Hand-over after the customer visit: micro servo for model helicopters

The customer moulds small plastic parts and assembles drives for model makers. It wants its own micro RC servo for the swashplates of small electric helicopters, three to a machine. It plans 50,000 sets a year: a servo with lead and plug, one horn fitted and three spare.

**Fit**
- Frame opening 20.5 x 8.8 mm, with two M2 screws 24 mm apart, centred on it.
- Room along the frame 31 mm, below its face 16 mm, above it 17 mm with the horn on.
- The links snap on 2.5 mm balls, 6.7 mm from the output axis.
- Horns must also fit older servos in the field: 15-tooth spline, 3.9 mm over the teeth.
- At most 5 g with lead and one horn.

**Work**
- 0.05 N m at stall, 0.017 N m running, and 0.23 kg carried at the ball.
- 60° in 0.09 s without load.
- 45° each way for pulses of 1 to 2 ms at 50 Hz, 3.3 V.
- A horn knocked beyond that must not upset the position sensing.
- Flights last about eight minutes, with small corrections all the time.
- Dry halls and fields: dust, no rain.

**Supply**
- 4.8 V from the flight board, 0.3 A at most per servo; motor power 1.2 W.
- Three-way plug, 1.25 mm pitch, on at least 100 mm of free lead.

**Money and shop**
- Works cost no more than 3 euros a set. They were firm on this.
- Their moulds take one slide at most.
- Assembly is by hand at benches, with tweezers and small hand presses.

**Design reasoning**

**1. What the swashplate asks of the horn**

At stall the link pulls with 0.05 / 0.0067 = 7.5 N at mid-travel. It keeps its direction, so at 45° it pulls with 7.5 / cos 45° = 10.6 N. The carried load needs 0.23 x 9.81 x 0.0067 = 0.015 N m, inside the 0.017 N m running torque. The opening fixes the outline: I take 20.2 x 8.5 mm, 0.15 mm clear a side.

**2. A standing motor at one end, the sensor under the output**

A brushed coreless motor, 6 x 10 mm, suits constant small reversals, as its rotor has no iron core. It gives 0.36 mN m at stall and 24,000 rpm. A brushless motor would need a costlier driver, which 3 euros does not allow.

Lying down, the motor would need a right-angle first mesh. Standing, it has its axis parallel to all others, so one mould insert can set every axis. It stands 16.4 mm from the output end, and the output axis at 4.7 mm. The 6 mm potentiometer sits directly under the output and reads the horn itself, so the controller sees the play of the train.

**3. 215:1 in a space 7.3 mm wide**

24,000 rpm against 60° in 0.09 s allows about 215:1. Walls of 0.6 mm leave 7.3 mm for the wheels, so none exceeds 7.06 mm.

- Four stages would need 3.8:1 each. At module 0.3 and 4.5 mm centres the last pinion then has 6 teeth, and the wall round its bore falls from 0.54 to 0.24 mm. I use five stages.
- An axis for each gear would take 2.7 + 4 x 4.5 = 20.7 mm from motor to output, longer than the case. So gears 1 and 3 share pin A, and gears 2 and 4 share pin B.

| Mesh | Teeth | Module | Common face |
|---|---|---|---|
| Motor to gear 1 | 10:26 | 0.15 | 0.65 mm |
| Gear 1 to 2 | 12:38 | 0.18 | 0.8 mm |
| Gear 2 to 3 | 12:38 | 0.18 | 1.1 mm |
| Gear 3 to 4 | 9:27 | 0.25 | 1.4 mm |
| Gear 4 to output | 8:22 | 0.3 | 2.35 mm |

With 65% efficiency assumed, 0.36 mN m x 215 x 0.65 = 0.050 N m.

**4. Plastic teeth under a stall**

The last mesh carries 0.05 / 0.0033 = 15 N. With a form factor of 0.35 its roots see 15.15 / (2.35 x 0.3 x 0.35) = 61 MPa. Gears 3 and 4 and the output gear are therefore glass-filled, for about 100 MPa in a single pull even when moist. Gear 2's plain PA6 pinion sees 34 MPa against about 45. Repeated stalls are to be tested; if it fails, it must be glass-filled too. Cut metal gears would be stronger, but six to a servo break the cost aim. Four of the five meshes pair unlike plastics, to limit wear.

The pins are hardened steel, 0.6 mm (A) and 0.8 mm (B). I estimate 570 MPa in pin B at stall, still to be tested. At 0.6 mm it would see 2.4 times that.

**5. A sideways pull without ball bearings**

Two ball bearings would take too much of the 3 euros. The output runs instead in a 4 mm journal in the top cover and, about 9 mm lower, on the sensor's hardened 1.5 mm shaft in the deck. With link and tooth forces added, the journal carries about 25 N on 4 x 1.75 mm, or 3.6 MPa.

A push on the horn must not reach the sensor. The output gear drops 0.1 mm onto a pedestal, while the sensor's shaft can sink 0.2 mm in its body. The pedestal is C-shaped, because the wheels on pin B pass within 1 mm of the output axis.

A lug on the output gear meets shoulders in the cover at 90° each way. The sensor's track covers 110° each way. At stall the lug sees 16 N on 0.88 x 0.6 mm, about 31 MPa.

**6. A case that opens from both sides**

Gears go in from above, motor and sensor from below. A two-part case would split the axes' lower seats from the motor's, or leave no way in. So a middle case carries one deck with all these seats, between two covers. The motor's 3 mm boss is pressed into the deck, so that glue does not set the finest mesh.

The ears belong to the top cover, which takes most of the horn's load. The link's pull at 13.7 mm height puts up to 10.6 x 13.7 / 24 = 6.1 N on one frame screw. On a 1.9 mm lever, the 0.7 mm ear sees about 17 MPa.

Two 1 mm screws in opposite corners run from below through two parts into the top cover. A spigot and a lip hinder dust at the seams; the lead's slot still needs a seal. The spigot is interrupted for 4.2 mm beside gear 2, where the wheel's well leaves too little wall for it.

**7. Eight wires to solder in a case this small**

The board, 10.8 x 6.8 mm, lies under the sensor, beside the motor. Stop ribs keep it about 0.05 mm off the can. Sensor and motor leads of 12 and 15 mm let it stand outside the case for soldering. The three 0.7 mm lead wires leave by a 2.8 x 0.9 mm slot, and glue under the board takes their pull. The controller stops the drive at 85° and cuts torque to a third after 0.5 s of stall. Before it reverses the motor, it must also short it through the bridge until it is almost at rest; that isn't in the model yet.

**8. Horn and ball**

The acetal horn has a 3.2 x 1.7 mm waist, which bends at 7.5 x 3.5 / 2.9 = 9 MPa at mid-travel; at 45°, with the link also pulling along the arm, it sees about 23 MPa. A moulded ball would save a part, but would wear in the link and carry a parting line. I use a headed steel stud with an M1.4 thread.

**Making**

- Covers, middle case: PA6, injection moulded. Only the bottom cover needs a slide, for the lead's slot.
- Pinion and gear 2: PA6. Gear 1: acetal. Gear 3 and output gear: PA6-GF30. Gear 4: PBT-GF30. All moulded, with gates sunk so that no stub rubs.
- Horn: acetal, moulded, then drilled and tapped.
- Ball stud: C10C steel, cold headed, thread rolled, nickel plated.
- Board: FR4, etched, placed, reflowed. Film: PET, die cut.
- Bought: motor, potentiometer, pins, screws, plug, contacts, wire, adhesives.

**Assembly**

1. Put the film on the sensor. Push its shaft through the deck, let the body centre itself, and glue it.
2. Press the pinion on the motor shaft. Press the motor into the deck and glue it; the 2.4 mm pinion hub passes the 2.98 mm seat.
3. Press in both pins. Stack gears 2, 1, 3 and 4 with grease.
4. Centre the sensor, fit the output gear, then the top cover.
5. Thread the lead through the bottom cover, solder the board outside, and try the servo.
6. Fold in the board, glue the lead, close the cover and drive two screws.
7. Fit studs to the horns, and one horn at centre with its screw.
8. Crimp the contacts on the lead, push them into the plug, and glue the wires there.

For service, one screw frees the horn and two open the case. Motor and sensor stay glued in.

**Check against the brief**

- Opening, M2 screws: met, 20.2 x 8.5 mm; 2.1 mm holes 24 mm apart.
- Room: met; 28 mm along, or 28.4 mm with the horn at its stop toward the output end, 14.5 mm below, 14.8 mm above to the ball's top.
- Ball, reach, spline size: met, 2.5 mm, 6.7 mm, and 15 teeth over 3.9 mm. The horns' fit on the older servos is to be tested, as only the tooth count and outer diameter are given.
- Mass: about 4.4 g by estimate; to be weighed.
- Stall torque: 0.050 N m with no margin, resting on the assumed efficiency; to be tested. Running torque and 0.23 kg use a third of stall; to be tested with it.
- Speed: missed; 24,000 / 215 gives 60° in 0.09 s, which leaves nothing for friction and run-up. At running load expect about 0.14 s. A lower ratio would cost stall torque, so before release the servo needs a motor that turns faster at the same 0.36 mN m and 0.25 A, chosen by the train's measured drag and then tested; it may cost more. The model still has the 24,000 rpm motor.
- Travel: met, 90° to the stops. Knocked horn: the stops lie inside the sensor's 110°, but the lug is figured only at stall. A harder knock is to be worked out and tested, and the lug enlarged if it gives.
- Pulses: to be tested with the flight board.
- Supply: motor 4.8 x 0.25 = 1.2 W, met; 0.05 A remains for the electronics. Reversed at full speed, the motor's own voltage would add to the supply's, and it would draw nearly 2 x 0.25 = 0.5 A. So the controller must brake it almost to rest first, a step still to be programmed, which slows each fast reversal a little. The 0.3 A limit in fast reversals is to be tested.
- Plug and lead: met, over 110 mm free.
- Dust: to be tested once the lead's slot has its seal. Wear under constant correction, and motor heat over an eight-minute flight: to be tested.
- One slide, bench assembly: met by the processes and order above. 50,000 a year: to be tested, as it rests on the precision moulds named below.
- 3 euros: not costed; before release it needs prices for all bought parts, moulding and bench time. Moulded gears, plain bearings, the sensor shaft as a bearing and a brushed motor serve it.

Trade-offs still to be put to the customer:

- There is no clutch, so a crash can strip teeth. If that won't do, the output needs one.
- Play at the output is about 2.5° by estimate, 0.3 mm at the ball. The controller sees it but cannot remove it. If the swashplate needs less, the last mesh must be closer.
- Axes within 0.02 mm and bores within 0.01 mm need precision moulds tuned after first shots. This is the main risk, and the customer must say whether its shop can hold them.

design.py (build123d, millimetres) builds the pieces and their assembly, and ends with product, the parts list, where each made piece names the folder of its shop programs. Its other words: bodies: what moves as one, the first standing still; joins: how the copies of a body hold; joints: a tree, each at 0 in the pose drawn; stops: copies that meet at the end of a range; couples: gears, screws, belts and cables; cables: drawn only; order: each copy with the way it comes from, and how far; show: about six seconds of the product at work; beside: lies by the product; in_place: wound, tied or threaded where it sits; yearly: how many are made in a year; spec: the ratings, loads, sizes and flows of such a product; drives: what moves each axis; tools: tool points with their payload; tolerances: datums, sizes and fits that matter, by piece. Part 1 of 2:

FILE: design.py
"""Sub-micro swashplate servo with three spare horns.

The servo's pieces are drawn upright: x from the lead end, z along the output, z = 0 at the ears' underside."""
from math import acos, atan, cos, degrees, pi, radians, sin, tan

from build123d import *


# ---------------------------------------------------------------- case
LENGTH, WIDTH, CORNER = 20.2, 8.5, 0.7
MIDDLE = LENGTH / 2
DRAFT = 0.6
BOTTOM_Z, SEAM_Z, TOP_Z = -14.5, -8.4, 4.8
SEAM_BREAK, EDGE, NOSE_R, HEEL_R = 0.1, 0.2, 0.8, 0.4
WALL, SIDE_WALL = 0.6, 0.7  # top cover and floors; middle case and bottom cover
TOWER_WALL, THICK_CEILING_X, PILOT_DEPTH = 0.7, 13.2, 3.8
CORE_OUT_WIDTH, CORNER_CORE_D, CORNER_CORE_INSET, GLUE_WELL = 6.6, 1.1, 1.4, (1.8, 2.0)
FIT = 0.05  # play a side at spigot and lip
LIP, LIP_HEIGHT, LIP_LEAD_IN, REBATE_LEAD_IN = 0.32, 0.5, 0.15, 25  # the last in degrees
SPIGOT_WALL, SPIGOT_Z, SPIGOT_BREAK = 0.55, 0.4, 4.2  # the spigot is broken off beside gear 2
DECK_TOP, DECK_UNDER, SHELF_Z = -1.5, -2.7, -5.3
RIB, STOP_RIB, ROOT_R = (0.7, 1.1), (0.7, 2.0), 0.15

EAR_SPAN, EAR_STRAIGHT, EAR_THICK = 28.0, 24.2, 0.7
EAR_HOLE, EAR_PITCH = 2.1, 24.0  # clear for M2 frame screws
TOWER_R, SIDE_TOWER_R, TOWER_Z = 4.3, 2.5, 7.6
RIDGE_WIDTH, RIDGE_END, COLLAR_R, RIDGE_Z = 2.9, 11.4, 2.6, 8.2
PANEL_DEPTH, PANEL_RIM, PANEL_END = 0.2, 0.55, 1.0
BOSS_D, BOSS_Z = 2.1, 5.6
DIMPLE_D, DIMPLE_DEPTH, PIP_D = 2.1, 0.3, 0.9
PANEL_Z = TOP_Z - PANEL_DEPTH
CEILING_Z, TOWER_CEILING_Z, FLOOR_Z = PANEL_Z - WALL, TOWER_Z - WALL, BOTTOM_Z + WALL

SCREW_INSET, POST_R = 1.1, 1.05
SCREW_PLACES = [(SCREW_INSET, SCREW_INSET - WIDTH / 2), (LENGTH - SCREW_INSET, WIDTH / 2 - SCREW_INSET)]
NOTCH_R, NOTCH_DEPTH = 1.0, 0.65
CASE_SCREW_D, CASE_SCREW_LENGTH, CASE_SCREW_PITCH = 1.0, 17, 0.32
CASE_SCREW_CLEAR, CASE_SCREW_PILOT, CASE_SCREW_THREAD = 1.15, 0.8, 5
CASE_HEAD_D, CASE_HEAD_HEIGHT = 1.8, 0.6
CASE_SCREW_Z = BOTTOM_Z + NOTCH_DEPTH
SLOT_WIDTH, SLOT_HEIGHT = 2.8, 0.9

# ---------------------------------------------------------------- gear train, 215:1
# Gears 1 and 3 turn on pin A, gears 2 and 4 on pin B; the output's axis carries no loose gear.
# module, teeth of pinion and wheel, tip diameters of pinion and wheel; from the motor to the output
STAGES = [(0.15, 10, 26, 1.91, 4.12), (0.18, 12, 38, 2.67, 7.06), (0.18, 12, 38, 2.67, 7.06), (0.25, 9, 27, 2.93, 7.04), (0.3, 8, 22, 3.2, 6.94)]
PRESSURE_ANGLE, SHIFT, BACKLASH = 20, 0.4, 0.02  # pinions are shifted out and wheels in; the bores' play adds to the backlash
PINION_ROOT, WHEEL_ROOT, TIP_CLEARANCE = 1.0, 0.9, 0.25  # width of a tooth gap at its foot, and room under the mate's tip, in modules
CENTRES = [module * (pinion + wheel) / 2 for module, pinion, wheel, *_ in STAGES]
OUTPUT_X = 4.7
PIN_B_X = OUTPUT_X + CENTRES[4]
PIN_A_X = PIN_B_X + CENTRES[1]
MOTOR_X = PIN_A_X + CENTRES[0]
PIN_A_D, PIN_B_D, PIN_PRESS, PIN_ROOM, RUN_PLAY = 0.6, 0.8, 0.02, 0.2, 0.03  # each pin is shut in between two blind seats
FACE_GAP, END_PLAY, WHEEL_GAP = 0.05, 0.2, 0.25  # under each gear; in all on each axis; between wheels that overlap
PIN_A_Z, PIN_A_LENGTH, PIN_B_Z, PIN_B_LENGTH = -2.25, 7, -3.5, 11
WHEEL_1, WHEEL_2, WHEEL_3, WHEEL_4, OUTPUT_WHEEL = (-0.25, 0.65), (-1.3, -0.5), (0.7, 1.8), (2.05, 3.45), (3.7, 6.05)  # from, to
GEAR_2_TOP, GEAR_3_TOP, GEAR_4_TOP = WHEEL_4[0] - FACE_GAP, WHEEL_4[1] + FACE_GAP, 6.2
PAD_D, PAD_Z, HANGER_D = 1.8, WHEEL_2[0] - FACE_GAP, 1.8  # thrust pads on the deck and bosses under the cover
HANGER_A_Z, HANGER_B_Z = (top + END_PLAY - 2 * FACE_GAP for top in (GEAR_3_TOP, GEAR_4_TOP))
WELL_R = 3.65  # room for gear 2 in the middle case
GATE_WAY_R, GATE_WAY_DEPTH = 2.6, 0.25  # a ring in the deck clears the stub of gear 2's gate
GEAR_2_COLLAR = (2.8, WHEEL_1[1] - WHEEL_GAP)  # diameter and top; backs the pinion's teeth below the mesh
GEAR_3_RECESS = (0.8, 2.25)  # inner and outer radius; only the hub bears on gear 1
PINION_HUB_D, PINION_Z = 2.4, (-1.7, -0.45, WHEEL_1[1] - WHEEL_GAP)  # hub, teeth, top
PINION_NOTCH_WIDTH, PINION_NOTCH_DEPTH = 0.7, 0.4  # in the hub's end; keeps the gate's stub off the motor
LEAD_IN, LEAD_IN_DEPTH, SLIP_PLAY, SEAT_PLAY = 0.1, 0.3, 0.01, 0.04
POCKET_LEAD_IN, POCKET_LEAD_IN_DEPTH = 0.2, 0.5
GATE_D, GATE_POCKET_D, GATE_POCKET_DEPTH = 0.65, 0.9, 0.3  # sinks the gate's stub under a wheel's face
GEAR_PIN_D = {1: PIN_A_D, 2: PIN_B_D, 3: PIN_A_D, 4: PIN_B_D}
GATE_R = {1: 1.0, 2: 2.0, 3: 1.8, 4: 2.0, "output": 2.1}

JOURNAL_D, JOURNAL_PLAY, BEARING_D = 4.0, 0.04, 5.0  # the output's bearing is a boss under the tower's ceiling
BEARING_Z, PEDESTAL_Z = OUTPUT_WHEEL[1] + END_PLAY / 2, OUTPUT_WHEEL[0] - END_PLAY / 2
PEDESTAL_R, PEDESTAL_OPEN, PEDESTAL_RELIEF_Z = 1.7, 55, -0.5  # takes a push on the horn; open by so many degrees each way toward pin B
SPLINE_D, SPLINE_ROOT, SPLINE_TEETH, SPLINE_DEPTH = 3.9, 3.5, 15, 2.5  # sub-micro servo spline, 15 teeth
TRAVEL, WORKING_TRAVEL, LUG_HALF, STOP_ARC = 90, 85, 20, 18  # degrees: to the stops, and as far as the controller goes
LUG_R, LUG_Z, STOP_Z = (2.6, 3.48), 6.85, 6.25  # the lug's radii and top; underside of the shoulders

# ---------------------------------------------------------------- motor, sensor, board
MOTOR_D, MOTOR_LENGTH, MOTOR_Z, GLUE_GAP = 6.0, 10.0, DECK_UNDER, 0.05
MOTOR_PILOT_D, MOTOR_PILOT_HEIGHT = 3.0, 0.8  # its bearing boss, pressed into the deck, sets the first mesh
MOTOR_SHAFT_D, MOTOR_SHAFT_Z, MOTOR_LEADS = 0.8, -0.55, 3.0
KNURL_D, KNURL_ROOT, KNURL_TEETH, KNURL_LENGTH = 0.9, 0.72, 10, 1.2  # on the motor shaft
ROTOR_DEPTH, TERMINAL_D, TERMINAL_HEIGHT = 9.0, 0.8, 0.5
POT_D, POT_HEIGHT, POT_KEY, POT_TRACK = 6.0, 2.6, (0.8, 1.2), 220  # the track in degrees
POT_FLOAT = 0.15  # a side; the body centres itself on its shaft, and glue fills the gap
POT_SHAFT_D, POT_FLAT, POT_FLAT_Z, POT_SHAFT_Z, POT_SEAT_Z = 1.5, 0.5, 4.7, 6.35, 6.5  # the flat lies 0.5 from the axis
CRUSH_RIB_D, CRUSH_RIB_PITCH, CRUSH = 0.3, 0.6, 0.05  # two ribs bite the flat, so that the sensor has no play
POT_TAG_X, POT_TAG, POT_TAG_LENGTH = -2.2, (0.2, 0.6), 1.0
POT_BACK_Z = DECK_UNDER - POT_HEIGHT
FILM_SIZE, FILM_CORNER, FILM_THICK, FILM_X = (4.0, 4.4), 1.0, 0.1, 0.1
BOARD_LENGTH, BOARD_WIDTH, BOARD_THICK, BOARD_CORNER = 10.8, 6.8, 0.8, 0.5
BOARD_X, BOARD_PLAY, BOARD_END_PLAY = 7.75, 0.2, 0.3
BOARD_Z = SEAM_Z - LIP_HEIGHT - BOARD_PLAY - BOARD_THICK
BOARD_RIBS_X = (7.0, 12.0)
WIRE_HOLE, WIRE_HOLE_X, WIRE_PITCH = 0.5, 4.4, 1.2
LEAD_HOLES = [(-WIRE_HOLE_X, k * WIRE_PITCH) for k in (1, 0, -1)]
SENSOR_HOLES = [(WIRE_HOLE_X, k * WIRE_PITCH) for k in (1, 0, -1)]
MOTOR_HOLES = [(WIRE_HOLE_X, k * WIRE_PITCH) for k in (2, -2)]
RELIEF_SIZE, RELIEF_X = (1.6, 4.4, 1.3), -4.55  # glue round the lead at the board

# ---------------------------------------------------------------- horn
HORN_Z, HORN_ANGLE = 8.5, 90
HUB_D, HUB_HEIGHT, HORN_REACH = 5.6, 3.5, 6.7
ARM_THICK, TIP_D, WAIST, TIP_BOSS_D, TIP_HEIGHT = 1.7, 4.5, 3.2, 4.1, 3.1
WAIST_BLEND, HORN_HOLE, HORN_DRAFT = 2.0, 1.8, 1
SPLINE_GRIP = 0.02  # a push fit, so that the horn has no play
BALL_D, BALL_Z, BALL_TOP = 2.5, 1.7, 2.8
FLANGE_D, FLANGE_HEIGHT, NECK_D = 2.3, 0.35, 1.9
SOCKET_AF, SOCKET_DEPTH = 0.9, 1.0
STUD_D, STUD_PITCH, STUD_LENGTH = 1.4, 0.3, TIP_HEIGHT  # M1.4, flush with the boss
HORN_SCREW_D, HORN_SCREW_LENGTH, HORN_SCREW_PITCH, HORN_SCREW_PILOT = 1.7, 4.5, 0.55, 1.45
WASHER_D, WASHER_THICK, HEAD_D, HEAD_HEIGHT, HEAD_TURN = 4.0, 0.35, 3.0, 1.0, 55
SPARE_HORNS = [(-10.3, -11.4, 104), (-18.5, -14.1, 126), (-25.4, -19.4, 147)]

# ---------------------------------------------------------------- lead and plug (1.25 pitch, PicoBlade type)
LEAD_D = 0.7
WIRE_D, WIRE_BEND, MOTOR_LOOP_X = 0.4, 1.4, 9.0
PLUG_PITCH, PLUG_BODY, PLUG_FLANGE = 1.25, (3.95, 2.4, 4.3), (0.7, 3.2, 5.5)
PLUG_WAYS = [k * PLUG_PITCH for k in (1, 0, -1)]
PLUG_RAIL, PIN_SLOT, LATCH_WINDOW = (3.2, 0.9, 0.55), (2.6, 2.6, 0.55), (1.2, 1.2, 0.6)
PLUG_CELL, CONTACT_X, BARREL_X, CONTACT_LEAF = (3.5, 1.4, 1.0), 0.4, 1.2, 0.15
BEAD_PROFILE, BEAD_WIDTH = [(-0.6, -2.2), (0.5, -2.2), (0.5, 1.0), (3.1, 1.0), (3.1, 2.15), (0.9, 2.9), (-0.6, 2.9)], 2.2
BEAD_PLAN = [(-1, -1.3), (1.0, -1.3), (3.0, -0.4), (3.0, 0.4), (1.0, 1.3), (-1, 1.3)]
PLUG_PLACE, PLUG_HEADING = (22.4, -16.4), 232

UP = (Align.CENTER, Align.CENTER, Align.MIN)
DOWN = (Align.CENTER, Align.CENTER, Align.MAX)
FORWARD = (Align.MIN, Align.CENTER, Align.CENTER)


def level(z):
    return Plane.XY.offset(z)


def polar(radius, angle):
    return radius * cos(radians(angle)), radius * sin(radians(angle))


# ---------------------------------------------------------------- sketches
def case_outline(inset=0.0, post_r=None):
    """The case seen along the output, less the two screw posts if their radius is given."""
    with BuildSketch(mode=Mode.PRIVATE) as outline:
        with Locations((MIDDLE, 0)):
            RectangleRounded(LENGTH - 2 * inset, WIDTH - 2 * inset, max(CORNER - inset, EDGE))
        if post_r:
            for (x, y), way in zip(SCREW_PLACES, (-1, 1)):
                with Locations((x + way * post_r, y + way * post_r)):
                    RectangleRounded(4 * post_r, 4 * post_r, post_r, mode=Mode.SUBTRACT)
    return outline.sketch


def tower_outline(inset=0.0):
    with BuildSketch(mode=Mode.PRIVATE) as outline:
        with Locations((OUTPUT_X, 0)):
            Circle(TOWER_R - inset)
        with Locations((PIN_B_X, 0)):
            Circle(SIDE_TOWER_R - inset)
        fillet([v for v in outline.vertices() if abs(v.Y) > 1], EDGE + inset)
    return outline.sketch


def sector(inner, outer, start, end):
    with BuildSketch(mode=Mode.PRIVATE) as outline:
        with BuildLine():
            for radius in (inner, outer):
                ThreePointArc(polar(radius, start), polar(radius, (start + end) / 2), polar(radius, end))
            for angle in (start, end):
                Line(polar(inner, angle), polar(outer, angle))
        make_face()
    return outline.sketch


def gear_outline(module, teeth, shift, tip_r, root_r, root_gap):
    """Involute teeth that flare into round roots, one tooth on +x."""
    alpha = radians(PRESSURE_ANGLE)
    base_r = module * teeth / 2 * cos(alpha)
    foot_r, flank_r, step = root_r + module / 4, max(base_r, root_r + module / 2), 360 / teeth
    foot = step / 2 - degrees(root_gap * module / 2 / foot_r)
    radii = [flank_r + (tip_r - flank_r) * (k / 4) ** 1.5 for k in range(5)]

    def half(radius):
        slope = acos(min(base_r / radius, 1))
        return degrees((pi / 2 + 2 * shift * tan(alpha) - BACKLASH / module / 2) / teeth + tan(alpha) - alpha - tan(slope) + slope)

    with BuildSketch(mode=Mode.PRIVATE) as outline:
        with BuildLine():
            for k in range(teeth):
                at = k * step
                for side in (-1, 1):
                    flank = [polar(r, at + side * half(r)) for r in radii]
                    Line(polar(foot_r, at + side * foot), flank[0])
                    ThreePointArc(*flank[:3])
                    ThreePointArc(*flank[2:])
                Line(polar(tip_r, at - half(tip_r)), polar(tip_r, at + half(tip_r)))
                ThreePointArc(polar(foot_r, at + foot), polar(root_r, at + step / 2), polar(foot_r, at + step - foot))
        make_face()
    return outline.sketch


def pinion_outline(stage):
    module, teeth, _, tip_d, mate_d = STAGES[stage]
    return gear_outline(module, teeth, SHIFT, tip_d / 2, CENTRES[stage] - mate_d / 2 - TIP_CLEARANCE * module, PINION_ROOT)


def wheel_outline(stage):
    module, _, teeth, mate_d, tip_d = STAGES[stage]
    return gear_outline(module, teeth, -SHIFT, tip_d / 2, CENTRES[stage] - mate_d / 2 - TIP_CLEARANCE * module, WHEEL_ROOT)


def spline_outline(play=0.0, turn=0):
    step = 360 / SPLINE_TEETH
    tooth = [(SPLINE_ROOT, -0.4), (SPLINE_D, -0.12), (SPLINE_D, 0.12), (SPLINE_ROOT, 0.4)]
    with BuildSketch(mode=Mode.PRIVATE) as outline:
        Polygon(*(polar((d + play) / 2, turn + (k + f) * step) for k in range(SPLINE_TEETH) for d, f in tooth), align=None)
    return outline.sketch


def sensor_seat():
    with BuildSketch(mode=Mode.PRIVATE) as outline:
        Circle((POT_SHAFT_D + SLIP_PLAY) / 2)
        with Locations((POT_FLAT + SLIP_PLAY + POT_SHAFT_D / 2, 0)):
            Rectangle(POT_SHAFT_D, 2 * POT_SHAFT_D, mode=Mode.SUBTRACT)
        with Locations((POT_FLAT - CRUSH + CRUSH_RIB_D / 2, 0)), GridLocations(0, CRUSH_RIB_PITCH, 1, 2):
            Circle(CRUSH_RIB_D / 2, mode=Mode.SUBTRACT)
    return outline.sketch


def pot_outline(play=0.0):
    with BuildSketch(mode=Mode.PRIVATE) as outline:
        Circle((POT_D + play) / 2)
        with Locations((-POT_D / 2, 0)):
            Rectangle(POT_KEY[0] + play, POT_KEY[1] + play)
    return outline.sketch


def cross_recess(span, width):
    with BuildSketch(mode=Mode.PRIVATE) as outline:
        Rectangle(span, width)
        Rectangle(width, span)
    return outline.sketch


def drafted(outline, start, end, angle=DRAFT):
    """The outline at one height, drawn up or down to another, and narrowing on the way."""
    with BuildPart(mode=Mode.PRIVATE) as prism:
        extrude(level(start) * outline, end - start, dir=(0, 0, 1))
        draft(prism.faces().filter_by(Plane.XY, reverse=True), level(start), angle if end > start else -angle)
    return prism.part


# ---------------------------------------------------------------- case pieces
def top_cover_room():
    """The gear room inside the top cover."""
    with BuildPart(mode=Mode.PRIVATE) as room:
        add(drafted(case_outline(WALL, POST_R), 0, CEILING_Z))
        fillet(room.edges().group_by(Axis.Z)[-1], ROOT_R)
        add(drafted(tower_outline(TOWER_WALL), CEILING_Z - 2 * ROOT_R, TOWER_CEILING_Z))
        fillet(room.edges().group_by(Axis.Z)[-1], ROOT_R)
        # thicker ceiling behind the dimple
        with Locations((THICK_CEILING_X, 0, CEILING_Z)):
            Box(LENGTH, WIDTH, DIMPLE_DEPTH, align=(Align.MIN, Align.CENTER, Align.MAX), mode=Mode.SUBTRACT)
        # bosses that hold the pins and set the gears' end play
        with Locations((PIN_A_X, 0, HANGER_A_Z), (PIN_B_X, 0, HANGER_B_Z)):
            Cylinder(HANGER_D / 2, TOP_Z, align=UP, mode=Mode.SUBTRACT)
        # the bearing's boss, and two shoulders that stop the output gear's lug
        with Locations((OUTPUT_X, 0, BEARING_Z)):
            Cylinder(BEARING_D / 2, TOP_Z, align=UP, mode=Mode.SUBTRACT)
        stop = 180 - TRAVEL - LUG_HALF
        for start in (stop - STOP_ARC, -stop):
            shoulder = sector(JOURNAL_D / 2, TOWER_R, start, start + STOP_ARC)
            extrude(Pos(OUTPUT_X, 0, STOP_Z) * shoulder, TOP_Z, dir=(0, 0, 1), mode=Mode.SUBTRACT)
        # pin seats and screw pilots
        for x, d, z, end in ((PIN_A_X, PIN_A_D, HANGER_A_Z, PIN_A_Z + PIN_A_LENGTH), (PIN_B_X, PIN_B_D, HANGER_B_Z, PIN_B_Z + PIN_B_LENGTH)):
            with Locations((x, 0, z)):
                Cylinder((d + SLIP_PLAY) / 2, end + PIN_ROOM - z, align=UP)
                Cone(d / 2 + 1.5 * LEAD_IN, (d + SLIP_PLAY) / 2, LEAD_IN_DEPTH, align=UP)
        with Locations(*SCREW_PLACES):
            Cylinder(CASE_SCREW_PILOT / 2, PILOT_DEPTH, align=UP)
            Cone(CASE_SCREW_CLEAR / 2, CASE_SCREW_PILOT / 2, CASE_SCREW_PITCH, align=UP)
        # the output gear's bearing
        with Locations((OUTPUT_X, 0, BEARING_Z)):
            Cylinder((JOURNAL_D + JOURNAL_PLAY) / 2, RIDGE_Z - BEARING_Z, align=UP)
            Cone(JOURNAL_D / 2 + 1.5 * LEAD_IN, (JOURNAL_D + JOURNAL_PLAY) / 2, LEAD_IN_DEPTH, align=UP)
    return room.part


def make_top_cover():
    with BuildPart() as tower:
        add(drafted(tower_outline(), PANEL_Z, TOWER_Z))
        fillet(tower.edges().group_by(Axis.Z)[-1], EDGE)
        add(drafted(case_outline(), 0, RIDGE_Z), mode=Mode.INTERSECT)
    # collar round the output, and the ridge over pin B
    with BuildPart() as ridge:
        with BuildSketch(level(TOWER_Z)) as plan:
            with Locations((OUTPUT_X, 0)):
                Circle(COLLAR_R)
            with Locations(((OUTPUT_X + RIDGE_END) / 2, 0)):
                SlotOverall(RIDGE_END - OUTPUT_X, RIDGE_WIDTH)
            fillet([v for v in plan.vertices() if abs(abs(v.Y) - RIDGE_WIDTH / 2) < 0.01 and v.X < PIN_B_X], 2 * EDGE)
        extrude(amount=RIDGE_Z - TOWER_Z)
        fillet(ridge.edges().group_by(Axis.Z)[-1], EDGE / 2)
    with BuildPart() as ears:
        with BuildSketch(mode=Mode.PRIVATE) as plate:
            with BuildLine():
                for side in (-1, 1):
                    corner = MIDDLE + side * EAR_STRAIGHT / 2
                    ThreePointArc((corner, -WIDTH / 2), (MIDDLE + side * EAR_SPAN / 2, 0), (corner, WIDTH / 2))
                    Line((MIDDLE - EAR_STRAIGHT / 2, side * WIDTH / 2), (MIDDLE + EAR_STRAIGHT / 2, side * WIDTH / 2))
            make_face()
            fillet(plate.vertices(), 2 * EDGE)
        add(drafted(plate.sketch, 0, EAR_THICK))
        chamfer(ears.edges().group_by(Axis.Z)[-1], SEAM_BREAK)
    with BuildPart() as cover:
        add(drafted(case_outline(), 0, TOP_Z))
        fillet(cover.edges().group_by(Axis.Z)[-1], EDGE)
        # rounded edge at the motor end
        with BuildSketch(Plane.XZ) as flank:
            Rectangle(LENGTH, TOP_Z, align=(Align.MIN, Align.MIN))
            fillet(flank.vertices().group_by(Axis.X)[-1].sort_by(Axis.Y)[-1], NOSE_R)
        extrude(amount=WIDTH, both=True, mode=Mode.INTERSECT)
        # sunk panel
        with BuildSketch(level(PANEL_Z)):
            with Locations((OUTPUT_X, 0)):
                RectangleRounded(LENGTH - PANEL_END - OUTPUT_X, WIDTH - 2 * PANEL_RIM, EDGE, align=(Align.MIN, Align.CENTER))
        extrude(amount=PANEL_DEPTH, mode=Mode.SUBTRACT)
        add(tower.part)
        add(ridge.part)
        # boss over pin A
        with Locations((PIN_A_X, 0, PANEL_Z)):
            Cylinder(BOSS_D / 2, BOSS_Z - PANEL_Z, align=UP)
        fillet(cover.edges().filter_by_position(Axis.Z, BOSS_Z - 0.01, BOSS_Z + 0.01).filter_by(GeomType.CIRCLE), EDGE / 2)
        # dimple with its pip, over the motor
        with Locations((MOTOR_X, 0, PANEL_Z - DIMPLE_DEPTH)):
            Cone(DIMPLE_D / 2 - EDGE, DIMPLE_D / 2, DIMPLE_DEPTH, align=UP, mode=Mode.SUBTRACT)
            Cone(PIP_D / 2, PIP_D / 2 - EDGE / 2, DIMPLE_DEPTH / 2, align=UP)
        add(ears.part)
        with Locations((MIDDLE, 0)), GridLocations(EAR_PITCH, 0, 2, 1):
            Cylinder(EAR_HOLE / 2, EAR_THICK, align=UP, mode=Mode.SUBTRACT)
        add(top_cover_room(), mode=Mode.SUBTRACT)
    return cover.part


def middle_case_room():
    """The room under the deck, with the pockets of potentiometer and motor."""
    rim_z = SEAM_Z - LIP_HEIGHT
    with BuildPart(mode=Mode.PRIVATE) as room:
        add(drafted(case_outline(SIDE_WALL, POST_R), rim_z, SHELF_Z))
        fillet(room.edges().group_by(Axis.Z)[-1], ROOT_R)
        # the potentiometer's pocket; its mouth and its key slot flare
        pocket = Pos(OUTPUT_X, 0, SHELF_Z + POCKET_LEAD_IN_DEPTH) * pot_outline(2 * POT_FLOAT)
        loft([Pos(OUTPUT_X, 0, SHELF_Z) * pot_outline(2 * (POT_FLOAT + POCKET_LEAD_IN)), pocket], ruled=True)
        extrude(pocket, DECK_UNDER - SHELF_Z - POCKET_LEAD_IN_DEPTH)
        # the motor's pocket; its mouth flares away from the end wall
        with BuildSketch(level(SHELF_Z - ROOT_R), mode=Mode.PRIVATE) as mouth:
            with Locations((MOTOR_X - POCKET_LEAD_IN, 0)):
                Circle(MOTOR_D / 2 + GLUE_GAP + POCKET_LEAD_IN)
        with BuildSketch(level(SHELF_Z + POCKET_LEAD_IN_DEPTH), mode=Mode.PRIVATE) as throat:
            with Locations((MOTOR_X, 0)):
                Circle(MOTOR_D / 2 + GLUE_GAP)
        loft([mouth.sketch, throat.sketch], ruled=True)
        extrude(throat.sketch, MOTOR_Z - SHELF_Z - POCKET_LEAD_IN_DEPTH)
        # lead-ins of the sensor shaft's bearing and of the motor's seat
        for x, d, flare in ((OUTPUT_X, POT_SHAFT_D + RUN_PLAY, LEAD_IN_DEPTH), (MOTOR_X, MOTOR_PILOT_D - PIN_PRESS, 1.5 * LEAD_IN)):
            with Locations((x, 0, DECK_UNDER)):
                Cone(d / 2 + flare, d / 2, LEAD_IN_DEPTH, align=UP)
        # the corners without a screw are cored out; the motor's takes its glue
        with Locations((CORNER_CORE_INSET, WIDTH / 2 - CORNER_CORE_INSET, DECK_UNDER)):
            Cylinder(CORNER_CORE_D / 2, DECK_UNDER - SHELF_Z + 2 * ROOT_R, align=DOWN)
        with BuildSketch(level(MOTOR_Z)):
            with Locations((LENGTH - SIDE_WALL - LEAD_IN, SIDE_WALL + LEAD_IN - WIDTH / 2)):
                RectangleRounded(*GLUE_WELL, 2 * ROOT_R, align=(Align.MAX, Align.MIN))
        extrude(amount=SHELF_Z - MOTOR_Z - 2 * ROOT_R)
        # core-out between the pockets, round the boss of pin B
        with BuildSketch(level(SHELF_Z)):
            with Locations((OUTPUT_X + POT_D / 2, 0)):
                Rectangle(PIN_A_X - OUTPUT_X - POT_D / 2, CORE_OUT_WIDTH, align=(Align.MIN, Align.CENTER))
            for x, d in ((OUTPUT_X, POT_D + 2 * POT_FLOAT), (PIN_B_X, PIN_B_D), (MOTOR_X, MOTOR_D + 2 * GLUE_GAP)):
                with Locations((x, 0)):
                    Circle(d / 2 + SIDE_WALL, mode=Mode.SUBTRACT)
        extrude(amount=DECK_UNDER - SHELF_Z)
        # ribs that keep the board on its ledges
        with BuildSketch(level(DECK_UNDER)):
            with Locations(*((x, way * BOARD_WIDTH / 2) for x in BOARD_RIBS_X for way in (-1, 1))):
                Rectangle(*RIB)
        extrude(amount=rim_z - DECK_UNDER, taper=DRAFT, mode=Mode.SUBTRACT)
    return room.part


def make_middle_case():
    with BuildPart() as case:
        add(drafted(case_outline(), SEAM_Z, 0))
        chamfer(case.edges().group_by(Axis.Z)[-1], SEAM_BREAK)
        # the top cover's spigot, round a deck that is sunk for the lowest gears
        extrude(case_outline(WALL + FIT, POST_R + FIT), SPIGOT_Z)
        chamfer(case.edges().group_by(Axis.Z)[-1], LIP_LEAD_IN)
        with BuildSketch(level(DECK_TOP)):
            add(case_outline(WALL + FIT + SPIGOT_WALL, POST_R + FIT + SPIGOT_WALL))
            with Locations((PIN_B_X, 0)):
                Circle(WELL_R)
        extrude(amount=SPIGOT_Z - DECK_TOP, mode=Mode.SUBTRACT)
        with Locations((PIN_B_X, 0)):
            Box(SPIGOT_BREAK, WIDTH, SPIGOT_Z, align=UP, mode=Mode.SUBTRACT)
        with Locations((PIN_B_X, 0, DECK_TOP)):
            Cylinder(GATE_WAY_R, GATE_WAY_DEPTH, align=DOWN, mode=Mode.SUBTRACT)
        # thrust pads of gears 1 and 2, and the output gear's pedestal
        with Locations((PIN_A_X, 0, PAD_Z), (PIN_B_X, 0, PAD_Z)):
            Cylinder(PAD_D / 2, PAD_Z - DECK_TOP + GATE_WAY_DEPTH, align=DOWN)
        add(drafted(Pos(OUTPUT_X, 0) * sector(POT_SHAFT_D / 4, PEDESTAL_R, PEDESTAL_OPEN, 360 - PEDESTAL_OPEN), DECK_TOP, PEDESTAL_Z))
        with Locations((OUTPUT_X, 0, PEDESTAL_RELIEF_Z)):
            Cone(POT_SHAFT_D / 2 + LEAD_IN, POT_SHAFT_D / 2 + 1.5 * LEAD_IN, PEDESTAL_Z - PEDESTAL_RELIEF_Z, align=UP, mode=Mode.SUBTRACT)
        # lip for the bottom cover
        extrude(level(SEAM_Z) * case_outline(SIDE_WALL - LIP, POST_R + FIT), -LIP_HEIGHT)
        chamfer(case.edges().group_by(Axis.Z)[0], LIP_LEAD_IN)
        add(middle_case_room(), mode=Mode.SUBTRACT)
        # the sensor shaft's bearing, the motor's seat, pin seats and screw holes
        for x, d in ((OUTPUT_X, POT_SHAFT_D + RUN_PLAY), (MOTOR_X, MOTOR_PILOT_D - PIN_PRESS)):
            with Locations((x, 0, DECK_UNDER)):
                Cylinder(d / 2, PEDESTAL_RELIEF_Z - DECK_UNDER, align=UP, mode=Mode.SUBTRACT)
        for x, d, z in ((PIN_A_X, PIN_A_D, PIN_A_Z), (PIN_B_X, PIN_B_D, PIN_B_Z)):
            with Locations((x, 0, PAD_Z)):
                Cylinder((d - PIN_PRESS) / 2, PAD_Z - z, align=DOWN, mode=Mode.SUBTRACT)
                Cone(d / 2 - LEAD_IN, d / 2 + LEAD_IN, LEAD_IN_DEPTH, align=DOWN, mode=Mode.SUBTRACT)
        with Locations(*SCREW_PLACES):
            Cylinder(CASE_SCREW_CLEAR / 2, -SEAM_Z, align=DOWN, mode=Mode.SUBTRACT)
    return case.part


def bottom_cover_room():
    """The room in the bottom cover, with the board's ledges and stops."""
    rebate_z = SEAM_Z - LIP_HEIGHT - BOARD_PLAY
    with BuildPart(mode=Mode.PRIVATE) as room:
        add(drafted(case_outline(SIDE_WALL, POST_R), SEAM_Z, FLOOR_Z))
        fillet(room.edges().group_by(Axis.Z)[0], ROOT_R)
        # rebate for the middle case's lip, with a lead-in
        rebate = SIDE_WALL - LIP - FIT
        extrude(level(SEAM_Z) * case_outline(rebate, POST_R), rebate_z - SEAM_Z)
        with BuildPart():
            add(drafted(case_outline(rebate - LIP_LEAD_IN / 2), SEAM_Z, SEAM_Z - LEAD_IN_DEPTH, REBATE_LEAD_IN))
            extrude(level(SEAM_Z) * case_outline(0, POST_R), rebate_z - SEAM_Z, mode=Mode.INTERSECT)
        # the end wall stands clear of the motor
        with Locations((MOTOR_X, 0, SEAM_Z)):
            Cone(MOTOR_D / 2 + 1.5 * LEAD_IN, MOTOR_D / 2 + 2 * LEAD_IN, SEAM_Z - FLOOR_Z - 2 * ROOT_R, align=DOWN)
        with Locations(*((x, y, FLOOR_Z) for x, y in SCREW_PLACES)):
            Cylinder(NOTCH_R + WALL, NOTCH_DEPTH, align=UP, mode=Mode.SUBTRACT)
        with BuildSketch(level(FLOOR_Z)):
            with Locations(*((x, way * BOARD_WIDTH / 2) for x in BOARD_RIBS_X for way in (-1, 1))):
                Rectangle(*RIB)
        extrude(amount=BOARD_Z - FLOOR_Z, taper=DRAFT, mode=Mode.SUBTRACT)
        reach = (BOARD_LENGTH + BOARD_END_PLAY + STOP_RIB[0]) / 2
        with BuildSketch(level(FLOOR_Z)):
            with Locations((BOARD_X - reach, BOARD_WIDTH / 2), (BOARD_X + reach, BOARD_WIDTH / 2), (BOARD_X + reach, -BOARD_WIDTH / 2)):
                Rectangle(*STOP_RIB)
        extrude(amount=rebate_z - FLOOR_Z, taper=DRAFT, mode=Mode.SUBTRACT)
    return room.part


def lead_slot(length=SIDE_WALL):
    """The lead's way through the end wall and so far beyond it; it flares outside, where the lead is threaded in."""
    with BuildSketch(mode=Mode.PRIVATE) as throat:
        with Locations((0, FLOOR_Z + SLOT_HEIGHT / 2)):
            RectangleRounded(SLOT_WIDTH, SLOT_HEIGHT, EDGE)
    with BuildSketch(mode=Mode.PRIVATE) as mouth:
        with Locations((0, FLOOR_Z + SLOT_HEIGHT / 2)):
            RectangleRounded(SLOT_WIDTH + 2 * LIP_LEAD_IN, SLOT_HEIGHT + 2 * LIP_LEAD_IN, EDGE + LIP_LEAD_IN)
    inner, outer = Plane.YZ.offset(LEAD_IN_DEPTH) * throat.sketch, Plane.YZ * mouth.sketch
    with BuildPart(mode=Mode.PRIVATE) as slot:
        loft([outer, inner], ruled=True)
        extrude(inner, SIDE_WALL)
        extrude(outer, -length)
    return slot.part


def make_bottom_cover():
    with BuildPart() as cover:
        add(drafted(case_outline(), SEAM_Z, BOTTOM_Z))
        fillet(cover.edges().group_by(Axis.Z)[0], HEEL_R)
        chamfer(cover.edges().group_by(Axis.Z)[-1], SEAM_BREAK / 2)
        # open corners for the screw heads
        with BuildSketch(level(BOTTOM_Z)):
            for (x, y), way in zip(SCREW_PLACES, (-1, 1)):
                with Locations((x + way * NOTCH_R, y + way * NOTCH_R)):
                    RectangleRounded(4 * NOTCH_R, 4 * NOTCH_R, NOTCH_R)
        extrude(amount=NOTCH_DEPTH, mode=Mode.SUBTRACT)
        add(bottom_cover_room(), mode=Mode.SUBTRACT)
        with Locations(*((x, y, SEAM_Z) for x, y in SCREW_PLACES)):
            Cylinder(CASE_SCREW_CLEAR / 2, SEAM_Z - BOTTOM_Z, align=DOWN, mode=Mode.SUBTRACT)
        add(lead_slot(), mode=Mode.SUBTRACT)
    return cover.part


# ---------------------------------------------------------------- gears
def compound_gear(number, wheel, pinion, collar=None, recess=None):
    """The wheel of one stage and the pinion of the next, each from one height to another."""
    stage = number - 1
    low, high = min(*wheel, *pinion), max(*wheel, *pinion)
    bore_r = (GEAR_PIN_D[number] + RUN_PLAY) / 2
    with BuildPart() as gear:
        extrude(level(wheel[0]) * wheel_outline(stage), wheel[1] - wheel[0], dir=(0, 0, 1))
        extrude(level(pinion[0]) * pinion_outline(stage + 1), pinion[1] - pinion[0], dir=(0, 0, 1))
        if collar:
            with Locations((0, 0, wheel[1])):
                Cylinder(collar[0] / 2, collar[1] - wheel[1], align=UP)
        with Locations((0, 0, low)):
            Cylinder(bore_r, high - low, align=UP, mode=Mode.SUBTRACT)
            Cone(bore_r + LEAD_IN, bore_r, LEAD_IN_DEPTH, align=UP, mode=Mode.SUBTRACT)
        # the gate lies in the recess, or in a pocket of its own
        free_face = low if wheel[0] == low else high
        if recess:
            with BuildSketch(level(free_face)):
                Circle(recess[1])
                Circle(recess[0], mode=Mode.SUBTRACT)
            extrude(amount=GATE_POCKET_DEPTH, mode=Mode.SUBTRACT)
        else:
            with Locations((GATE_R[number], 0, free_face)):
                Cylinder(GATE_POCKET_D / 2, 2 * GATE_POCKET_DEPTH, mode=Mode.SUBTRACT)
    return gear.part


def make_gear_1():
    return compound_gear(1, WHEEL_1, (WHEEL_2[0], WHEEL_1[0]))


def make_gear_2():
    return compound_gear(2, WHEEL_2, (WHEEL_2[1], GEAR_2_TOP), collar=GEAR_2_COLLAR)


def make_gear_3():
    return compound_gear(3, WHEEL_3, (WHEEL_3[1], GEAR_3_TOP), recess=GEAR_3_RECESS)


def make_gear_4():
    return compound_gear(4, WHEEL_4, (WHEEL_4[1], GEAR_4_TOP))


def make_motor_pinion():
    low, teeth, high = PINION_Z
    bore_r = (MOTOR_SHAFT_D - PIN_PRESS) / 2  # the shaft's knurl bites into it
    with BuildPart() as pinion:
        extrude(level(teeth) * pinion_outline(0), high - teeth, dir=(0, 0, 1))
        with Locations((0, 0, low)):
            Cylinder(PINION_HUB_D / 2, teeth - low, align=UP)
            Cylinder(bore_r, MOTOR_SHAFT_Z - low, align=UP, mode=Mode.SUBTRACT)
            Cone(bore_r + LEAD_IN, bore_r, LEAD_IN_DEPTH, align=UP, mode=Mode.SUBTRACT)
            Box(PINION_HUB_D, PINION_NOTCH_WIDTH, PINION_NOTCH_DEPTH, align=(Align.MIN, Align.CENTER, Align.MIN), mode=Mode.SUBTRACT)
    return pinion.part


def make_output_gear():
    low, high = OUTPUT_WHEEL
    journal_z, top = HORN_Z - LEAD_IN, HORN_Z + SPLINE_DEPTH
    with BuildPart() as gear:
        extrude(level(low) * wheel_outline(4), high - low, dir=(0, 0, 1))
        with Locations((0, 0, high)):
            Cylinder(JOURNAL_D / 2, journal_z - high, align=UP)
        # stop lug, on the side that never meshes
        extrude(level(low) * sector(*LUG_R, 180 - LUG_HALF, 180 + LUG_HALF), LUG_Z - low, dir=(0, 0, 1))
        extrude(level(journal_z) * spline_outline(turn=HORN_ANGLE), top - journal_z)
        # lead-in of the spline, and the screw's pilot
        with BuildSketch(Plane.XZ):
            Polygon((SPLINE_ROOT / 2 - LEAD_IN, top), (JOURNAL_D / 2, top - LEAD_IN_DEPTH), (JOURNAL_D / 2, top), align=None)
        revolve(axis=Axis.Z, mode=Mode.SUBTRACT)
        with Locations((0, 0, top)):
            Cylinder(HORN_SCREW_PILOT / 2, HORN_SCREW_LENGTH - (HUB_HEIGHT - SPLINE_DEPTH) + HORN_SCREW_PITCH, align=DOWN, mode=Mode.SUBTRACT)
            Cone(HORN_SCREW_PILOT / 2, HORN_HOLE / 2, LEAD_IN_DEPTH, align=DOWN, mode=Mode.SUBTRACT)
        with Locations((GATE_R["output"], 0, low)):
            Cylinder(GATE_POCKET_D / 2, GATE_POCKET_DEPTH, align=UP, mode=Mode.SUBTRACT)
        # Seat of the sensor shaft: round at its mouth, where the horn's load bears, and flatted above.
        # It is deep enough that a push on the horn goes through the pedestal into the deck
        seat_r, step_z = (POT_SHAFT_D + SLIP_PLAY) / 2, POT_FLAT_Z + END_PLAY / 2
        extrude(level(low) * sensor_seat(), POT_SEAT_Z - low, mode=Mode.SUBTRACT)
        with Locations((0, 0, low)):
            Cylinder(seat_r, step_z - low, align=UP, mode=Mode.SUBTRACT)
            Cone(seat_r + LEAD_IN, seat_r, LEAD_IN_DEPTH, align=UP, mode=Mode.SUBTRACT)
        with Locations((0, 0, step_z)):
            Cone(seat_r, POT_FLAT - LEAD_IN, LEAD_IN_DEPTH, align=UP, mode=Mode.SUBTRACT)
    return gear.part


# ---------------------------------------------------------------- horn
def horn_outline():
    with BuildSketch(mode=Mode.PRIVATE) as outline:
        Circle(HUB_D / 2)
        with Locations((HORN_REACH, 0)):
            Circle(TIP_D / 2)
        Rectangle(HORN_REACH, WAIST, align=(Align.MIN, Align.CENTER))
        fillet([v for v in outline.vertices() if abs(abs(v.Y) - WAIST / 2) < 0.01], WAIST_BLEND)
    return outline.sketch


def make_horn(stud_hole=STUD_D):
    arm_z, boss, slope = HUB_HEIGHT - ARM_THICK, TIP_HEIGHT - ARM_THICK, tan(radians(HORN_DRAFT))
    with BuildPart() as horn:
        add(drafted(horn_outline(), arm_z, HUB_HEIGHT, HORN_DRAFT))
        fillet(horn.edges().group_by(Axis.Z)[-1], EDGE)
        Cone(HUB_D / 2 - arm_z * slope, HUB_D / 2, arm_z, align=UP)
        with Locations((HORN_REACH, 0, arm_z)):
            Cone(TIP_BOSS_D / 2 - boss * slope, TIP_BOSS_D / 2, boss, align=DOWN)
        for z in (0, HUB_HEIGHT - TIP_HEIGHT):
            fillet(horn.edges().filter_by_position(Axis.Z, z - 0.01, z + 0.01), EDGE)
        # socket for the 15-tooth output spline
        extrude(spline_outline(play=-SPLINE_GRIP), SPLINE_DEPTH, mode=Mode.SUBTRACT)
        Cone(SPLINE_D / 2 + LEAD_IN, SPLINE_ROOT / 2 - LEAD_IN, LEAD_IN_DEPTH, align=UP, mode=Mode.SUBTRACT)
        Cylinder(HORN_HOLE / 2, HUB_HEIGHT, align=UP, mode=Mode.SUBTRACT)
        with Locations((HORN_REACH, 0)):
            Cylinder(stud_hole / 2, HUB_HEIGHT, align=UP, mode=Mode.SUBTRACT)
    return horn.part


def ball_height(radius):
    """How far from the ball's centre its section has this radius."""
    return (BALL_D ** 2 / 4 - radius ** 2) ** 0.5


def make_ball_stud():
    neck_z = BALL_Z - ball_height(NECK_D / 2)
    crown_r = ball_height(BALL_TOP - BALL_Z)
    with BuildPart() as stud:
        with BuildSketch(Plane.XZ):
            with BuildLine():
                Polyline((crown_r, BALL_TOP), (0, BALL_TOP), (0, -STUD_LENGTH), (STUD_D / 2, -STUD_LENGTH), (STUD_D / 2, 0),
                         (FLANGE_D / 2, 0), (FLANGE_D / 2, FLANGE_HEIGHT), (NECK_D / 2, FLANGE_HEIGHT), (NECK_D / 2, neck_z))
                ThreePointArc((NECK_D / 2, neck_z), (BALL_D / 2, BALL_Z), (crown_r, BALL_TOP))  # for a 2.5 ball link
            make_face()
        revolve(axis=Axis.Z)
        chamfer(stud.edges().group_by(Axis.Z)[0].filter_by(GeomType.CIRCLE), EDGE)
        with BuildSketch(level(BALL_TOP)):
            RegularPolygon(SOCKET_AF / 2, 6, major_radius=False)  # for a 0.9 hexagon key
        extrude(amount=-SOCKET_DEPTH, mode=Mode.SUBTRACT)
    return stud.part


# ---------------------------------------------------------------- board and film
def make_control_board():
    with BuildPart() as board:
        with BuildSketch():
            RectangleRounded(BOARD_LENGTH, BOARD_WIDTH, BOARD_CORNER)
            with Locations(*LEAD_HOLES, *SENSOR_HOLES, *MOTOR_HOLES):
                Circle(WIRE_HOLE / 2, mode=Mode.SUBTRACT)
        extrude(amount=BOARD_THICK)
    return board.part


def make_insulating_film():
    with BuildPart() as film:
        with BuildSketch():
            RectangleRounded(*FILM_SIZE, FILM_CORNER)
        extrude(amount=FILM_THICK)
    return film.part


# ---------------------------------------------------------------- bought parts
def make_motor():
    with BuildPart() as motor:
        Cylinder(MOTOR_D / 2, MOTOR_LENGTH, align=DOWN)
        fillet(motor.edges().filter_by(GeomType.CIRCLE), EDGE)
        Cylinder(MOTOR_PILOT_D / 2, MOTOR_PILOT_HEIGHT, align=UP)
        chamfer(motor.edges().group_by(Axis.Z)[-1], LEAD_IN / 2)
        with Locations((0, 0, -ROTOR_DEPTH - FACE_GAP)):
            Cylinder((MOTOR_SHAFT_D + SLIP_PLAY) / 2, MOTOR_LENGTH, align=UP, mode=Mode.SUBTRACT)
        with Locations((0, 0, -MOTOR_LENGTH)), GridLocations(0, MOTOR_LEADS, 1, 2):
            Cylinder(TERMINAL_D / 2, TERMINAL_HEIGHT, align=DOWN)
    return motor.part


def make_motor_rotor():
    tip = MOTOR_SHAFT_Z - MOTOR_Z
    with BuildPart() as rotor:
        with Locations((0, 0, -ROTOR_DEPTH)):
            Cylinder(MOTOR_SHAFT_D / 2, tip + ROTOR_DEPTH, align=UP)
        chamfer(rotor.edges().group_by(Axis.Z)[-1], LEAD_IN)
        with BuildSketch(level(tip - KNURL_LENGTH)):
            Polygon(*(polar((KNURL_ROOT if k % 2 else KNURL_D) / 2, k * 180 / KNURL_TEETH) for k in range(2 * KNURL_TEETH)), align=None)
        extrude(amount=KNURL_LENGTH - 2 * LEAD_IN)
    return rotor.part


def make_potentiometer():
    with BuildPart() as pot:
        extrude(level(POT_BACK_Z) * pot_outline(), POT_HEIGHT)
        with Locations((0, 0, POT_BACK_Z + WALL)):
            Cylinder((POT_SHAFT_D + SEAT_PLAY) / 2, POT_SHAFT_Z, align=UP, mode=Mode.SUBTRACT)
        with Locations((POT_TAG_X, 0, POT_BACK_Z)), GridLocations(0, WIRE_PITCH, 1, 3):
            Box(*POT_TAG, POT_TAG_LENGTH, align=DOWN)  # solder tags
    return pot.part


def make_potentiometer_shaft():
    low = POT_BACK_Z + WALL + END_PLAY
    with BuildPart() as shaft:
        with Locations((0, 0, low)):
            Cylinder(POT_SHAFT_D / 2, POT_SHAFT_Z - low, align=UP)
        chamfer(shaft.edges().group_by(Axis.Z)[-1], LEAD_IN_DEPTH)
        with Locations((POT_FLAT + POT_SHAFT_D / 2, 0, POT_FLAT_Z)):
            Box(POT_SHAFT_D, POT_SHAFT_D, POT_SHAFT_Z, align=UP, mode=Mode.SUBTRACT)
    return shaft.part


def gear_pin(d, length):
    with BuildPart() as pin:
        Cylinder(d / 2, length, align=UP)
        chamfer(pin.edges().filter_by(GeomType.CIRCLE), d / 10)
    return pin.part


def make_pin_a():
    return gear_pin(PIN_A_D, PIN_A_LENGTH)


def make_pin_b():
    return gear_pin(PIN_B_D, PIN_B_LENGTH)


def cross_screw(d, length, head_d, head_height, washer=None):
    """A pan-head screw with a cross recess; the head bears on z = 0."""
    span, depth = 2 * head_d / 3, 0.8 * head_height
    with BuildPart() as recess:
        extrude(level(head_height) * cross_recess(head_d, span / 5), -depth)
        with Locations((0, 0, head_height)):
            Cone(span / 5, span / 2, depth, align=DOWN, mode=Mode.INTERSECT)
    with BuildPart() as screw:
        Cylinder(head_d / 2, head_height, align=UP)
        fillet(screw.edges().group_by(Axis.Z)[-1], 0.4 * head_height)
        if washer:
            Cylinder(washer[0] / 2, washer[1], align=UP)
        Cylinder(d / 2, length, align=DOWN)
        chamfer(screw.edges().group_by(Axis.Z)[0], d / 4)
        add(recess.part, mode=Mode.SUBTRACT)
    return screw.part


def make_case_screw():
    return cross_screw(CASE_SCREW_D, CASE_SCREW_LENGTH, CASE_HEAD_D, CASE_HEAD_HEIGHT)


def make_horn_screw():
    return cross_screw(HORN_SCREW_D, HORN_SCREW_LENGTH, HEAD_D, HEAD_HEIGHT, washer=(WASHER_D, WASHER_THICK))


def plug_flange():
    """The flange on the wire side; it stands out on the side of the rails."""
    with BuildPart(mode=Mode.PRIVATE) as flange:
        with Locations((0, (PLUG_FLANGE[1] - PLUG_BODY[1]) / 2)):
            Box(*PLUG_FLANGE, align=FORWARD)
    return flange.part


def make_plug_housing():
    """x runs from the wires to the mating face; the three ways lie along z."""
    length, thick, width = PLUG_BODY
    with BuildPart() as plug:
        Box(length, thick, width, align=FORWARD)
        chamfer(plug.edges().group_by(Axis.X)[-1], ROOT_R)
        add(plug_flange())
        with Locations(*((0, thick / 2, side * (width - PLUG_RAIL[2]) / 2) for side in (-1, 1))):
            Box(*PLUG_RAIL, align=FORWARD)  # keying rails
        for z in PLUG_WAYS:
            with Locations((0, 0, z)):
                Box(*PLUG_CELL, align=FORWARD, mode=Mode.SUBTRACT)
            with Locations((length, -thick / 2, z)):
                Box(*PIN_SLOT, mode=Mode.SUBTRACT)
            with Locations((length / 2, thick / 2, z)):
                Box(*LATCH_WINDOW, mode=Mode.SUBTRACT)
    return plug.part


def make_plug_contact():
    length, thick, width = PLUG_CELL
    with BuildPart() as contact:
        with Locations((CONTACT_X, 0)):
            Box(length - CONTACT_X, thick, width, align=FORWARD)
        with Locations((BARREL_X + CONTACT_X, -CONTACT_LEAF)):
            Box(length, thick, width - 2 * CONTACT_LEAF, align=FORWARD, mode=Mode.SUBTRACT)  # between the two leaves
        with BuildSketch(Plane.YZ):
            Circle((LEAD_D + SEAT_PLAY) / 2)  # crimp barrel
        extrude(amount=BARREL_X, mode=Mode.SUBTRACT)
    return contact.part


def make_glue_bead():
    with BuildPart() as bead:
        with BuildSketch(Plane.XZ) as side:
            Polygon(*BEAD_PROFILE, align=None)
            fillet(side.vertices(), 2 * EDGE)
        extrude(amount=BEAD_WIDTH / 2, both=True)
        fillet(bead.edges().filter_by(Plane.XZ), EDGE)
        with BuildSketch() as plan:
            Polygon(*BEAD_PLAN, align=None)
            fillet(plan.vertices(), 2 * EDGE)
        extrude(amount=PLUG_FLANGE[2], both=True, mode=Mode.INTERSECT)
        Box(*PLUG_BODY, align=FORWARD, mode=Mode.SUBTRACT)
        add(plug_flange(), mode=Mode.SUBTRACT)
        with BuildSketch(Plane.YZ):
            SlotCenterToCenter(2 * PLUG_PITCH, LEAD_D + LEAD_IN, rotation=90)
        extrude(amount=-1, mode=Mode.SUBTRACT)
    return bead.part

def make_lead_glue():
    """A dab of glue under the board takes the lead's pull off its solder joints."""
    length, width, height = RELIEF_SIZE
    with BuildPart() as dab:
        with BuildSketch():
            with Locations((RELIEF_X, 0)):
                SlotOverall(width, length, rotation=90)
        extrude(amount=-height)
        fillet(dab.edges().group_by(Axis.Z)[0], EDGE)
        with Locations(*LEAD_HOLES):
            Cylinder((LEAD_D + SEAT_PLAY) / 2, height, align=DOWN, mode=Mode.SUBTRACT)
    return dab.part


# ---------------------------------------------------------------- places
LYING = Pos(0, 0, WIDTH / 2) * Rot(90, 0, 0)
PLUG = Pos(*PLUG_PLACE, PLUG_FLANGE[2] / 2) * Rot(0, 0, PLUG_HEADING)
OUT = [0, -1, 0]
BACK = [0, 1, 0]


def at(x, y=0, z=0, turn=0):
    return LYING * Pos(x, y, z) * Rot(0, 0, turn)


def point(x, y, z):
    return [x, -z, y + WIDTH / 2]


def direction(x, y, z):
    return [x, -z, y]


def mesh_turn(stage, wheel_turn, bearing):
    """The turn that puts a stage's pinion in mesh; it lies toward bearing from the wheel."""
    _, pinion, wheel, *_ = STAGES[stage]
    return (bearing + 180 - (180 - (bearing - wheel_turn) * wheel) / pinion) % (360 / pinion)


GEAR_4_TURN = mesh_turn(4, 0, 0)
GEAR_3_TURN = mesh_turn(3, GEAR_4_TURN, 0)
GEAR_2_TURN = mesh_turn(2, GEAR_3_TURN, 180)
GEAR_1_TURN = mesh_turn(1, GEAR_2_TURN, 0)
PINION_TURN = mesh_turn(0, GEAR_1_TURN, 0)
HORN_TILT = atan((HUB_HEIGHT - TIP_HEIGHT) / (HORN_REACH + (TIP_BOSS_D - HUB_D) / 2))
RESTING = Pos(0, 0, (HUB_D / 2 - EDGE) * sin(HORN_TILT)) * Rot(0, degrees(HORN_TILT), 0)
HORNS = [at(OUTPUT_X, 0, HORN_Z, HORN_ANGLE), *(Pos(x, y) * Rot(0, 0, heading) * RESTING for x, y, heading in SPARE_HORNS)]

# ---------------------------------------------------------------- wiring
LEAD_RUN = [(-3, 13.3, 4.25, 0), (-6.6, 12.9, 4.2, 0), (-10.5, 13.8, 4.2, 0), (-13.2, 17.3, 4.3, 0), (-13.3, 22.4, 4.5, 0), (-11, 27.5, 4.8, 0),
            (-6.3, 31.2, 5, 0), (0.4, 32.3, 5, 0), (10.4, 29.8, 4.8, 0), (19, 24.3, 3.9, 20), (24.9, 20.1, 3.3, 35), (29.8, 16.4, 2.5, 45),
            (33.6, 10.5, 1.8, 40), (36.1, 3.4, 1.4, 20), (36, -2.6, 1.3, -20), (33.7, -6.7, 1.3, -45), (29.3, -9.6, 1.9, -15), (25.2, -12.8, 2.5, 25)]


def lead_wire(k, colour):
    """One wire of the lead, from its hole in the board to its contact; k = 1, 0, -1 from the top."""
    hole_x, bend, slot_z = BOARD_X - WIRE_HOLE_X, 3 * LEAD_D + 0.2, FLOOR_Z + SLOT_HEIGHT / 2
    through = [(point(hole_x, k * WIRE_PITCH, BOARD_Z), direction(0, 0, -1)),
               (point(hole_x, k * WIRE_PITCH, slot_z + bend), direction(0, 0, -1)),
               (point(hole_x - bend, k * LEAD_D, slot_z), direction(-1, 0, 0)),
               (point(-0.3, k * LEAD_D, slot_z), direction(-1, 0, 0))]
    run = [Vector(through[-1][0]), *(Vector(p[:3]) for p in LEAD_RUN), PLUG.position]
    for before, here, after, (*_, lean) in zip(run, run[1:], run[2:], LEAD_RUN):
        ahead = ((here - before).normalized() + (after - here).normalized()).normalized()
        across = Vector(0, 0, 1) * cos(radians(lean)) + Vector(0, 0, 1).cross(ahead) * sin(radians(lean))
        through.append((list(here + across * k * LEAD_D), list(ahead)))
    ahead = [*polar(1, PLUG_HEADING), 0]
    through += [(list((PLUG * Pos(x, 0, k * PLUG_PITCH)).position), ahead) for x in (BEAD_PROFILE[0][0], BARREL_X)]
    return {"d": LEAD_D, "finish": f"{colour} plastic", "through": [["case", *step] for step in through]}


def sensor_wire(y, colour):
    """It runs the length of the board, 12 mm, so that the board can stand 9 mm out of the case for soldering."""
    tag_z, hole_x = POT_BACK_Z - POT_TAG_LENGTH + WIRE_D / 2, BOARD_X + WIRE_HOLE_X
    return {"d": WIRE_D, "finish": f"{colour} plastic", "through": [
        ["case", point(OUTPUT_X + POT_TAG_X + POT_TAG[0] / 2, y, tag_z), direction(1, 0, 0)],
        ["case", point(hole_x - WIRE_BEND, y, tag_z), direction(1, 0, 0)],
        ["case", point(hole_x, y, tag_z - WIRE_BEND), direction(0, 0, -1)],
        ["case", point(hole_x, y, BOARD_Z + BOARD_THICK), direction(0, 0, -1)]]}


def motor_wire(side, colour):
    """Its 15 mm lie in a service loop under the board."""
    start_y, start_z = side * MOTOR_LEADS / 2, MOTOR_Z - MOTOR_LENGTH - TERMINAL_HEIGHT + WIRE_D / 2
    hole_x, hole_y = BOARD_X + WIRE_HOLE_X, side * MOTOR_HOLES[0][1]
    low_y, low_z, high_z = side * WIRE_D, FLOOR_Z + WIRE_D, BOARD_Z - WIRE_BEND
    return {"d": WIRE_D, "finish": f"{colour} plastic", "through": [
        ["case", point(MOTOR_X - TERMINAL_D / 2, start_y, start_z), direction(-1, 0, 0)],
        ["case", point(MOTOR_LOOP_X, low_y, low_z), direction(-1, 0, 0)],
        ["case", point(MOTOR_LOOP_X - WIRE_BEND, (low_y + hole_y) / 2, (low_z + high_z) / 2), direction(0, hole_y - low_y, high_z - low_z)],
        ["case", point(MOTOR_LOOP_X, hole_y, high_z), direction(1, 0, 0)],
        ["case", point(hole_x - WIRE_BEND, hole_y, high_z), direction(1, 0, 0)],
        ["case", point(hole_x, hole_y, BOARD_Z), direction(0, 0, 1)]]}


MOTOR = "coreless brushed DC motor 6 x 10, 4.8 V, 24000 rpm, stall 0.36 mNm at 0.25 A, 3 mm pilot, knurled shaft, with leads"
POT = f"servo potentiometer 5 kOhm linear, 6 mm, {POT_TRACK} degrees, hardened 1.5 shaft with a flat, with leads"
AXIS_POSITION, POCKET_POSITION, BORE_BAND, SEAT_BAND = 0.02, 0.05, [-0.01, 0.01], [-0.01, 0]
SEAM_POINT = [PIN_A_X, (WALL - WIDTH) / 2, 0]
STUD_THREAD = {"d": STUD_D, "pitch": STUD_PITCH}
GEAR_BODIES = ["output", "gear 4", "gear 3", "gear 2", "gear 1", "rotor"]
GEAR_COPIES = ["Output gear-1", "Gear 4-1", "Gear 3-1", "Gear 2-1", "Gear 1-1", "Motor pinion-1"]
GEAR_AXES = [OUTPUT_X, PIN_B_X, PIN_A_X, PIN_B_X, PIN_A_X, MOTOR_X]
GEAR_HEIGHTS = [TOWER_CEILING_Z, WHEEL_4[1], WHEEL_3[1], WHEEL_2[1], WHEEL_1[0], MOTOR_Z]
